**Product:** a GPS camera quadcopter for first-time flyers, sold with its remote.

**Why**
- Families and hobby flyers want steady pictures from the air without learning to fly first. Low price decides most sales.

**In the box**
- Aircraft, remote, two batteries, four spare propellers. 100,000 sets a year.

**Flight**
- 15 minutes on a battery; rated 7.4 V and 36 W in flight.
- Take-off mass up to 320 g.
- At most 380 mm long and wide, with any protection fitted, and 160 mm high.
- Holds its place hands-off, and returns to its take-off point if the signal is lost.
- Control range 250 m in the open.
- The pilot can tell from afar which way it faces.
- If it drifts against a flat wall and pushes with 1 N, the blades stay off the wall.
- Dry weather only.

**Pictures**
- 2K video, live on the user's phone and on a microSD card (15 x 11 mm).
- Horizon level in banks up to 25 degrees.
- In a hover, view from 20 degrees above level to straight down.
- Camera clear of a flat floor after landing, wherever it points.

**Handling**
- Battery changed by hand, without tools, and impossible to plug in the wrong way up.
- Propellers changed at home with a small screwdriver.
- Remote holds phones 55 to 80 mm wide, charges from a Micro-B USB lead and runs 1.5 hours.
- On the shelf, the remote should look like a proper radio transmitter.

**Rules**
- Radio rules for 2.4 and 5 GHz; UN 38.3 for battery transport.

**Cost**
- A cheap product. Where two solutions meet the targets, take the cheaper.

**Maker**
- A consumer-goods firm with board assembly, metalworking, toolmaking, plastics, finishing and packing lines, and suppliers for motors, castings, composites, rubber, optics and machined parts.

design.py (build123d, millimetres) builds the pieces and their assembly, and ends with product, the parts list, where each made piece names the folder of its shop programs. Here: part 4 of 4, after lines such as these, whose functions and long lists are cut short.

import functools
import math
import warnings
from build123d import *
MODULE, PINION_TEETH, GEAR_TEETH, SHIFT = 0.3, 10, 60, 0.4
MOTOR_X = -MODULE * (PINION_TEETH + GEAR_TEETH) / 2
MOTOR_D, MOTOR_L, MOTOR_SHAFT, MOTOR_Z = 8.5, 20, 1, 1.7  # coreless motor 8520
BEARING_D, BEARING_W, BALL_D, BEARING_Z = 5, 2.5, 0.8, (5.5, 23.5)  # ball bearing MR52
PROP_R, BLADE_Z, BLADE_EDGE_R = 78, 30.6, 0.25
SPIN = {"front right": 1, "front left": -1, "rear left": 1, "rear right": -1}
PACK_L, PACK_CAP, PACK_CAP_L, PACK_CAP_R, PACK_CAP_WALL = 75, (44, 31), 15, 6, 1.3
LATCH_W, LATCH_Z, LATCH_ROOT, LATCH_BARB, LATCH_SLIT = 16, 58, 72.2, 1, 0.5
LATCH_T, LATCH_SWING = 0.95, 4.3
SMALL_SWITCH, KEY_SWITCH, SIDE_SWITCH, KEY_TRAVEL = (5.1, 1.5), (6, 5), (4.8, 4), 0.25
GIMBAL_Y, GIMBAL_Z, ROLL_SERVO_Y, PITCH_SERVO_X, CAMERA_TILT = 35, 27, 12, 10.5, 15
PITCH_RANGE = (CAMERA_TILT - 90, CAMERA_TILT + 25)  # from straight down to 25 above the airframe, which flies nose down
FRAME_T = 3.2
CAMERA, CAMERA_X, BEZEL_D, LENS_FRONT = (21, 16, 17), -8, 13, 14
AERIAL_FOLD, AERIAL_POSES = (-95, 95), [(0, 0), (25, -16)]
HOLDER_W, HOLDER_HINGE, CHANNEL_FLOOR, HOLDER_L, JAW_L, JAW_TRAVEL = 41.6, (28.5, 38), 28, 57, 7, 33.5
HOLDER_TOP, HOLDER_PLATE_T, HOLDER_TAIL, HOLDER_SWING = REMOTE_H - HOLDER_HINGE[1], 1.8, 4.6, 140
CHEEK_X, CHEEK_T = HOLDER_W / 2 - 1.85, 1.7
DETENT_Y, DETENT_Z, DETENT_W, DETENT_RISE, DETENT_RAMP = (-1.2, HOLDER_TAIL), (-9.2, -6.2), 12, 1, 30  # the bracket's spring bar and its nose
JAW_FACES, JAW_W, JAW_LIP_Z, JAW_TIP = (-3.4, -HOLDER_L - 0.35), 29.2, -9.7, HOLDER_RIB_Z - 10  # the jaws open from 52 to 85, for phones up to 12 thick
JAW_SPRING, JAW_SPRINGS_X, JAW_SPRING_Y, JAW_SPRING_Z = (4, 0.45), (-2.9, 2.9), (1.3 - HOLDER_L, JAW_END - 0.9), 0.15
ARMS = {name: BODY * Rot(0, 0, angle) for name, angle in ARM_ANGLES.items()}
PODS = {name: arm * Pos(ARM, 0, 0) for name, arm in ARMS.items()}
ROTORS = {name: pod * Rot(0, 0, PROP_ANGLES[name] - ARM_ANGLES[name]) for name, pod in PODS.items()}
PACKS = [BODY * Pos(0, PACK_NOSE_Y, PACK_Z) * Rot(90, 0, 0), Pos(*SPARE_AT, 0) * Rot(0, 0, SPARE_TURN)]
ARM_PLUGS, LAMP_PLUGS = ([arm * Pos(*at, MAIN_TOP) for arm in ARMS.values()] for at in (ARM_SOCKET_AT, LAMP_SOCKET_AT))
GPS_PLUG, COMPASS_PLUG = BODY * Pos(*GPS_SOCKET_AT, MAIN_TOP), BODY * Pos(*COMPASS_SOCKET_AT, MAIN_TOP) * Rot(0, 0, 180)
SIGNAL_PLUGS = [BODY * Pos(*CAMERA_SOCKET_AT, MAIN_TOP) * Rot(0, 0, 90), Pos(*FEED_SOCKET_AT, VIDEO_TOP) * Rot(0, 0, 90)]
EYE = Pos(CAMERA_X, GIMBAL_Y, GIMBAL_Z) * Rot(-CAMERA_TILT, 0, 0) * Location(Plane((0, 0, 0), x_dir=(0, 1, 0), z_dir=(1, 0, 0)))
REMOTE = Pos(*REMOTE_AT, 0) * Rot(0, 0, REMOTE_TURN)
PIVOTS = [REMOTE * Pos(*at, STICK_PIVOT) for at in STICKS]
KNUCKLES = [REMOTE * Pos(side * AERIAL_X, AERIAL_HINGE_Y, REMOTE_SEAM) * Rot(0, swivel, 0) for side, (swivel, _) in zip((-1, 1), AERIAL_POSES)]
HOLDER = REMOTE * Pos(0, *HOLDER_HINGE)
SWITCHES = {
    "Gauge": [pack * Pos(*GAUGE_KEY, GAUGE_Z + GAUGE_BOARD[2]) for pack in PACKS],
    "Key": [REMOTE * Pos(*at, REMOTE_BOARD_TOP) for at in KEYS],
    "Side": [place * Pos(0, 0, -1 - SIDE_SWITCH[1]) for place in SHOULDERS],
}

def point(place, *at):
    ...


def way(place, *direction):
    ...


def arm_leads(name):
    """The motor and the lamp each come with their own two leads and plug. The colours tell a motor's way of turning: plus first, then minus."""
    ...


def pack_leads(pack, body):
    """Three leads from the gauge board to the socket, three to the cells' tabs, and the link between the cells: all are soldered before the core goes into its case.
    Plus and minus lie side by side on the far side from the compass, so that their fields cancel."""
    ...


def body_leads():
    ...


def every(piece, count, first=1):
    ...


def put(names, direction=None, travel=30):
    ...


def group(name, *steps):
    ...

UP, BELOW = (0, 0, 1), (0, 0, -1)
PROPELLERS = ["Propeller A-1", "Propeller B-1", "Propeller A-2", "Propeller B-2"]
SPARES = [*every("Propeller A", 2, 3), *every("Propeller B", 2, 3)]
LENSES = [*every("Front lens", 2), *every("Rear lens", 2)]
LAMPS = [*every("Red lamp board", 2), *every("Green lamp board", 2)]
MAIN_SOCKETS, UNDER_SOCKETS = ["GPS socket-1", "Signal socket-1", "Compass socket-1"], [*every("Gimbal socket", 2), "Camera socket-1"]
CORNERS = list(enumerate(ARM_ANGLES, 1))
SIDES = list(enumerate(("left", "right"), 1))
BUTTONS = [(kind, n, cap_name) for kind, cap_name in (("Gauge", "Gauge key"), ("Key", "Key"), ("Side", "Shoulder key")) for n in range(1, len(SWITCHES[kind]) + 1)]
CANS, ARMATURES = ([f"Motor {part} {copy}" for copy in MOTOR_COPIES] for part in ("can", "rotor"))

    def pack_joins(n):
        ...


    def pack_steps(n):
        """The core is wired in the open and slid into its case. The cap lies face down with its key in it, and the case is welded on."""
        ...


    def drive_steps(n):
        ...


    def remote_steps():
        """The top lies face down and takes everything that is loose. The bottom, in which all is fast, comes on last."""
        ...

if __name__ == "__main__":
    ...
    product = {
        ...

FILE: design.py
        "joins": [
            *(join for n, _ in CORNERS for join in [
                [CANS[n - 1], f"Motor holder-{n}", "press"], [f"Pinion-{n}", ARMATURES[n - 1], "press"], [f"Main gear-{n}", f"Rotor shaft-{n}", "press"],
                *([ring, f"Motor holder-{n}", "press"] for ring in every("Bearing outer ring", 2, 2 * n - 1)),
                [f"Hub cap-{n}", PROPELLERS[n - 1], "snap"], [LENSES[n - 1], "Lower shell-1", "snap"],
                *([f"{kind} socket-{n}", "Main board-1", "solder"] for kind in ("Arm", "Lamp")), *([f"{kind} plug-{n}", f"{kind} socket-{n}", "press"] for kind in ("Arm", "Lamp"))]),
            *([socket.replace("socket", "plug"), socket, "press"] for socket in [*MAIN_SOCKETS, "Signal socket-2", *UNDER_SOCKETS]),
            *([socket, "Main board-1", "solder"] for socket in MAIN_SOCKETS),
            *([copy, "Video board-1", "solder"] for copy in ["Signal socket-2", *UNDER_SOCKETS, "Video module-1", "Red status light-1", "Blue status light-1"]),
            ["Blade header-1", "Contact board-1", "solder"], ["Antenna-1", "Lower shell-1", "glue"], ["Compass module-1", "Lower shell-1", "glue"], ["Antenna-2", "Camera base-1", "glue"], ["Lens bezel-1", "Camera module-1", "glue"],
            *pack_joins(1), *pack_joins(2),
            *([copy, "Remote board-1", "solder"] for copy in [*every("Stick unit", 2), *every("Key switch", 6), *every("Side switch", 2)]),
            *(join for n, _ in SIDES for join in [[f"Stick dome-{n}", f"Stick lever-{n}", "press"], [f"Stick knob-{n}", f"Stick dome-{n}", "glue"], [f"Aerial pin-{n}", f"Aerial blade-{n}", "press"]]),
            ["Remote cell-1", "Remote bottom-1", "glue"], ["Remote light guide-1", "Remote top-1", "glue"], ["Jaw pad-1", "Holder plate-1", "glue"], ["Jaw pad-2", "Holder jaw-1", "glue"],
        ],
        "limbs": [
            *({"name": f"{name} latch", "of": "Battery cap-1", "box": [[-LATCH_W / 2 - 0.1, min(side * 13, side * 17), LATCH_Z - 4], [LATCH_W / 2 + 0.1, max(side * 13, side * 17), LATCH_ROOT]],
             "at": point(PACKS[0], 0, side * (PACK_CAP[1] / 2 - 0.65), LATCH_ROOT), "axis": [-side, 0, 0], "range": [0, LATCH_SWING]} for name, side in (("upper", 1), ("lower", -1))),
            *({"name": f"{name} detent", "of": "Holder bracket-1", "box": [[min(0, side * JAW_W / 2), DETENT_Y[0] - 0.2, DETENT_Z[0] - 0.2], [max(0, side * JAW_W / 2), DETENT_Y[1] + 0.2, DETENT_Z[1] + DETENT_RISE + 0.2]],
               "at": point(HOLDER, side * CHEEK_X, sum(DETENT_Y) / 2, DETENT_Z[1]), "axis": way(REMOTE, 0, -side, 0), "range": [0, 4.5]} for name, side in (("left", -1), ("right", 1))),
        ],
        "followers": [{"joint": f"{name} detent", "between": [f"{name} detent", "Holder plate-1"], "toward": -1} for _, name in SIDES],
        "joints": [
            *({"name": f"{name} rotor", "type": "hinge", "on": "frame", "moves": f"{name} rotor", "at": point(PODS[name], 0, 0, BEARING_Z[0]), "axis": [0, 0, SPIN[name]]} for name in PODS),
            *({"name": f"{name} motor", "type": "hinge", "on": "frame", "moves": f"{name} motor", "at": point(PODS[name], MOTOR_X, 0, MOTOR_Z), "axis": [0, 0, SPIN[name]]} for name in PODS),
            {"name": "gimbal roll", "type": "hinge", "on": "frame", "moves": "roll link", "at": [0, ROLL_SERVO_Y + FRAME_T, GIMBAL_Z], "axis": [0, 1, 0], "range": [-30, 30]},
            {"name": "gimbal pitch", "type": "hinge", "on": "roll link", "moves": "camera", "at": [PITCH_SERVO_X - FRAME_T, GIMBAL_Y, GIMBAL_Z], "axis": [1, 0, 0], "range": list(PITCH_RANGE)},
            {"name": "battery", "type": "slide", "on": "frame", "moves": "battery", "at": point(PACKS[0], 0, 0, 30), "axis": [0, -1, 0], "range": [0, PACK_L], "comes_out": True, "after": {"upper latch": LATCH_SWING, "lower latch": LATCH_SWING}},
            *({"name": f"{name} stick", "type": "ball", "on": "frame", "moves": f"{name} stick", "at": point(PIVOTS[n - 1], 0, 0, 0), "axis": [0, 0, 1], "range": {"tilt": [-25, 25], "lean": [-25, 25], "turn": [-1, 1]}, "holds_by": "hand"} for n, name in SIDES),
            *({"name": f"{name} swivel", "type": "hinge", "on": "frame", "moves": f"{name} knuckle", "at": point(KNUCKLES[n - 1], 0, -7, 0), "axis": way(REMOTE, 0, 1, 0), "holds_by": [f"Swivel ring-{n}", "Remote bottom-1"]} for n, name in SIDES),
            *({"name": f"{name} aerial", "type": "hinge", "on": f"{name} knuckle", "moves": f"{name} aerial", "at": point(KNUCKLES[n - 1], 0, 0, 0), "axis": way(KNUCKLES[n - 1], 1, 0, 0),
               "range": [end - AERIAL_POSES[n - 1][1] for end in AERIAL_FOLD], "lifted": True, "holds_by": [f"Fold ring-{2 * n}", f"Aerial blade-{n}"]} for n, name in SIDES),
            # The holder opens past upright, where a phone's weight keeps it on its stop. The detent holds it there and shut, and the rings damp the swing.
            {"name": "phone holder", "type": "hinge", "on": "frame", "moves": "phone holder", "at": point(HOLDER, 0, 0, 0), "axis": way(REMOTE, -1, 0, 0), "range": [0, HOLDER_SWING], "holds_by": ["Holder ring-1", "Holder bracket-1"]},
            {"name": "phone jaw", "type": "slide", "on": "phone holder", "moves": "phone jaw", "at": point(HOLDER, 0, -40, 0), "axis": way(REMOTE, 0, -1, 0), "range": [0, JAW_TRAVEL], "after": {"phone holder": HOLDER_SWING}},
            *({"name": f"{cap_name.lower()} {n}", "type": "slide", "on": "battery" if (kind, n) == ("Gauge", 1) else "frame", "moves": f"{cap_name.lower()} {n}", "at": point(SWITCHES[kind][n - 1], 0, 0, 1),
               "axis": way(SWITCHES[kind][n - 1], 0, 0, -1), "range": [0, KEY_TRAVEL], "holds_by": "hand"} for kind, n, cap_name in BUTTONS),
        ],
        "stops": [
            *({"joint": "phone jaw", "at": at, "between": ["Holder jaw-1", "Holder plate-1"]} for at in (0, JAW_TRAVEL)),
            *({"joint": "phone holder", "at": at, "between": ["Holder plate-1", "Holder bracket-1"]} for at in (0, HOLDER_SWING)),
            {"joint": "battery", "at": 0, "between": ["Battery case-1", "Lower shell-1"]},
        ],
        "springs": [{"copy": f"Jaw spring-{n}", "from": ["phone holder", point(HOLDER, x, JAW_SPRING_Y[0], JAW_SPRING_Z)], "to": ["phone jaw", point(HOLDER, x, JAW_SPRING_Y[1], JAW_SPRING_Z)]} for n, x in enumerate(JAW_SPRINGS_X, 1)],
        "couples": [{"follows": f"{name} motor", "drive": f"{name} rotor", "ratio": -GEAR_TEETH / PINION_TEETH, "between": [f"Pinion-{n}", f"Main gear-{n}"]} for n, name in CORNERS],
        # A rotor hovers at 5,400 rpm on 9.4 mN m and 1.6 A. At 7.4 V it reaches 7,200 rpm on 16 mN m and 2.8 A, and lifts 1.2 N: 1.75 times its share of the weight.
        # The controller holds a full battery's drive to that; with no propeller a rotor would run at 10,000 rpm.
        "drives": [
            *({"joint": f"{name} rotor", "by": [CANS[n - 1], ARMATURES[n - 1]], "rated": 0.011, "peak": 0.016, "speed": 43000, "brake": False} for n, name in CORNERS),
            *({"joint": f"gimbal {name}", "by": [f"Servo case-{n}", f"Servo output-{n}"], "rated": 0.01, "peak": 0.025, "speed": 300, "brake": False} for n, name in enumerate(("roll", "pitch"), 1)),
        ],
        "tools": [{"on": "Camera module-1", "at": point(EYE, LENS_FRONT, 0, 0), "payload_kg": 0}],  # the camera is the only payload
        # Rails
        #   7.4 V, 5 A hovering and 12 A peak: two cells, in series by a 20 AWG link -> protection FETs in minus and the key's power FET in plus, on the gauge board -> blade connector -> 15 A fuse on the contact board -> two 20 AWG leads -> main board
        #   3.3 V, 5 mA: the gauge, which hangs behind all three FETs; switched off, the cells feed only their protection, 4 uA
        #   3.3 V, 0.2 A: regulator on the main board, for its controller, inertial sensor, barometer, radio, GPS module and compass
        #   5 V, 1 A and 3.3 V, 0.5 A: converters on the video board, fed with 7.4 V by the feed cable, for the servos, the video module and the camera
        #   3.7 V, 60 mA and 150 mA while it sends: the remote's own cell, behind the power key's FET, charged through its USB socket
        #   The batteries are charged at their three contacts, the balance tap through 100 ohm
        # Loads and inputs
        #   four motors, 2.8 A peak: a MOSFET, a flyback diode and a 10 milliohm shunt with its amplifier each on the main board, the arm's plug, 26 AWG leads; plus is pole 1 on all four, and motors A and B turn opposite ways
        #   four lamps, 20 mA: a front and a rear MOSFET on the main board, a plugged lead each
        #   GPS: UART of the controller, a four-pole lead; compass: I2C, a five-pole lead; radio and Wi-Fi: a coax each to its antenna
        #   roll and pitch servo, with their own potentiometers: PWM from the controller through the six-core feed cable and the video board, a three-pole lead each
        #   camera: a four-pole lead through the duct on its back
        # There are no brakes, encoders or stop button: the controller cuts the MOSFETs, also when a shunt shows over 4 A for 0.1 s (a blocked rotor draws 7.5 A or more), and the battery's key cuts the supply.
        "cables": [*(run for name in ARMS for run in arm_leads(name)), *body_leads(), *pack_leads(PACKS[0], "battery"), *pack_leads(PACKS[1], "frame")],
        "order": [
            *(step for n, _ in CORNERS for step in drive_steps(n)),
            put("Lower shell-1"),
            put(LAMPS, BELOW, 10), put(every("Lamp screw", 4), BELOW, 10), put(LENSES, BELOW, 15),
            *(put(f"@drive {n}", UP) for n, _ in CORNERS),
            put(every("Holder screw", 8), UP),
            put(["Antenna-1", "Compass module-1"], UP, 30), put("Battery tunnel-1", UP), put(every("Tunnel screw", 4), UP),
            # The contact board and the main board are joined by their two leads on the bench, and go in together.
            group("contacts", put("Contact board-1"), put("Blade header-1", (0, -1, 0), 10)),
            group("main board", put("Main board-1"), put([*every("Arm socket", 4), *every("Lamp socket", 4), *MAIN_SOCKETS], UP, 10), put(every("Grommet", 4), UP, 10), put(every("Eyelet", 4), BELOW, 10)),
            put(["@contacts", "@main board"], UP), put(every("Board screw", 4), UP, 20),
            *(put([f"Arm plug-{n}", f"Lamp plug-{n}"], way(ARM_PLUGS[n - 1], 1, 0, 0), 8) for n, _ in CORNERS),
            *(put(f"{kind} plug-1", way(place, 1, 0, 0), 5) for kind, place in (("GPS", GPS_PLUG), ("Signal", SIGNAL_PLUGS[0]), ("Compass", COMPASS_PLUG))),
            group("roof", put("Upper shell-1"), put("GPS module-1", BELOW, 25), put(every("GPS screw", 2), BELOW, 25)),
            put("@roof", UP, 35), put(every("Shell screw", 8), BELOW, 30),
            put("Damper plate-1", BELOW, 10), put(every("Plate screw", 4), BELOW, 10), put(every("Damper", 4), BELOW, 10),
            group("video board", put("Video board-1"), put(["Signal socket-2", "Video module-1", "Red status light-1", "Blue status light-1"], UP, 10), put(UNDER_SOCKETS, BELOW, 10)),
            group("gimbal", put("Gimbal post-1"), put(["Servo case-1", "Servo output-1"], (0, -1, 0), 25), put(every("Servo screw", 2), (0, -1, 0), 20), put("Gimbal link-1", (0, 1, 0), 10), put("Link screw-1", (0, 1, 0), 30),
                  put(["Servo case-2", "Servo output-2"], (1, 0, 0), 15), put(every("Servo screw", 2, 3), (1, 0, 0), 20), put("Camera right half-1", (-1, 0, 0), 15), put("Pitch screw-1", (-1, 0, 0), 20),
                  put("Camera module-1", (-1, 0, 0), 15), put("Camera left half-1", (-1, 0, 0), 15), put(every("Camera screw", 2), (-1, 0, 0), 20), put("Lens bezel-1", way(EYE, 1, 0, 0), 10)),
            group("camera unit", put("Camera base-1"), put("@video board", UP, 15), put("Antenna-2", BELOW, 10), put("Base lid-1", UP, 15), put(every("Base screw", 4), BELOW, 12), put("@gimbal", BELOW, 10), put(every("Post screw", 2), BELOW, 55), put([*every("Gimbal plug", 2), "Camera plug-1"], BELOW, 5),
                  {"put": ["Signal plug-2"], "path": [[0, 4, 0], [0, 0, 12]]}),
            put("@camera unit", BELOW, 20),
            put(every("Skid", 2), BELOW, 10), put(every("Skid screw", 4), BELOW, 10),
            put(every("Guard", 4), UP, 35), put(every("Guard screw", 4), UP), put(PROPELLERS, UP, 15),
            *(put(f"Hub screw-{n}", way(ROTORS[name], 0, 1, 0), 10) for n, name in CORNERS),
            put(every("Hub cap", 4), UP, 10),
            *pack_steps(1), put("@battery 1", (0, -1, 0), 80),
            *pack_steps(2), put("@battery 2", UP, 10),
            *remote_steps(), put("@remote", (0, -1, 0), 30),
            *(put(spare, (1, 0, 0)) for spare in SPARES),
        ],
        "show": [
            {"light": True, "seconds": 0.5},
            {"move": {**{f"{name} rotor": 720 for name in PODS}, "gimbal pitch": PITCH_RANGE[1], "left stick.tilt": 20}, "seconds": 1.2},
            {"move": {**{f"{name} rotor": 2160 for name in PODS}, "gimbal roll": 30, "right stick.lean": 20}, "seconds": 1.2, "steady": True},
            {"move": {**{f"{name} rotor": 3600 for name in PODS}, "gimbal roll": -30, "right stick.lean": -20}, "seconds": 1.2, "steady": True},
            {"move": {**{f"{name} rotor": 5040 for name in PODS}, "gimbal roll": 0, "gimbal pitch": PITCH_RANGE[0], "right stick.lean": 0}, "seconds": 1.2, "steady": True},
            {"move": {**{f"{name} rotor": 5760 for name in PODS}, "gimbal pitch": 0, "left stick.tilt": 0}, "seconds": 1.2},
        ],
        "spec": {"grams": 275 + 75 + 140 + 14, "volts": 7.4, "watts": 36, "run_hours": 0.25,
                 "loads": [{"on": f"Rotor shaft-{n}", "newtons": 1.3, "way": [0, 0, 1], "at": point(PODS[name], 0, 0, BLADE_Z)} for n, name in CORNERS]},  # full thrust
    }
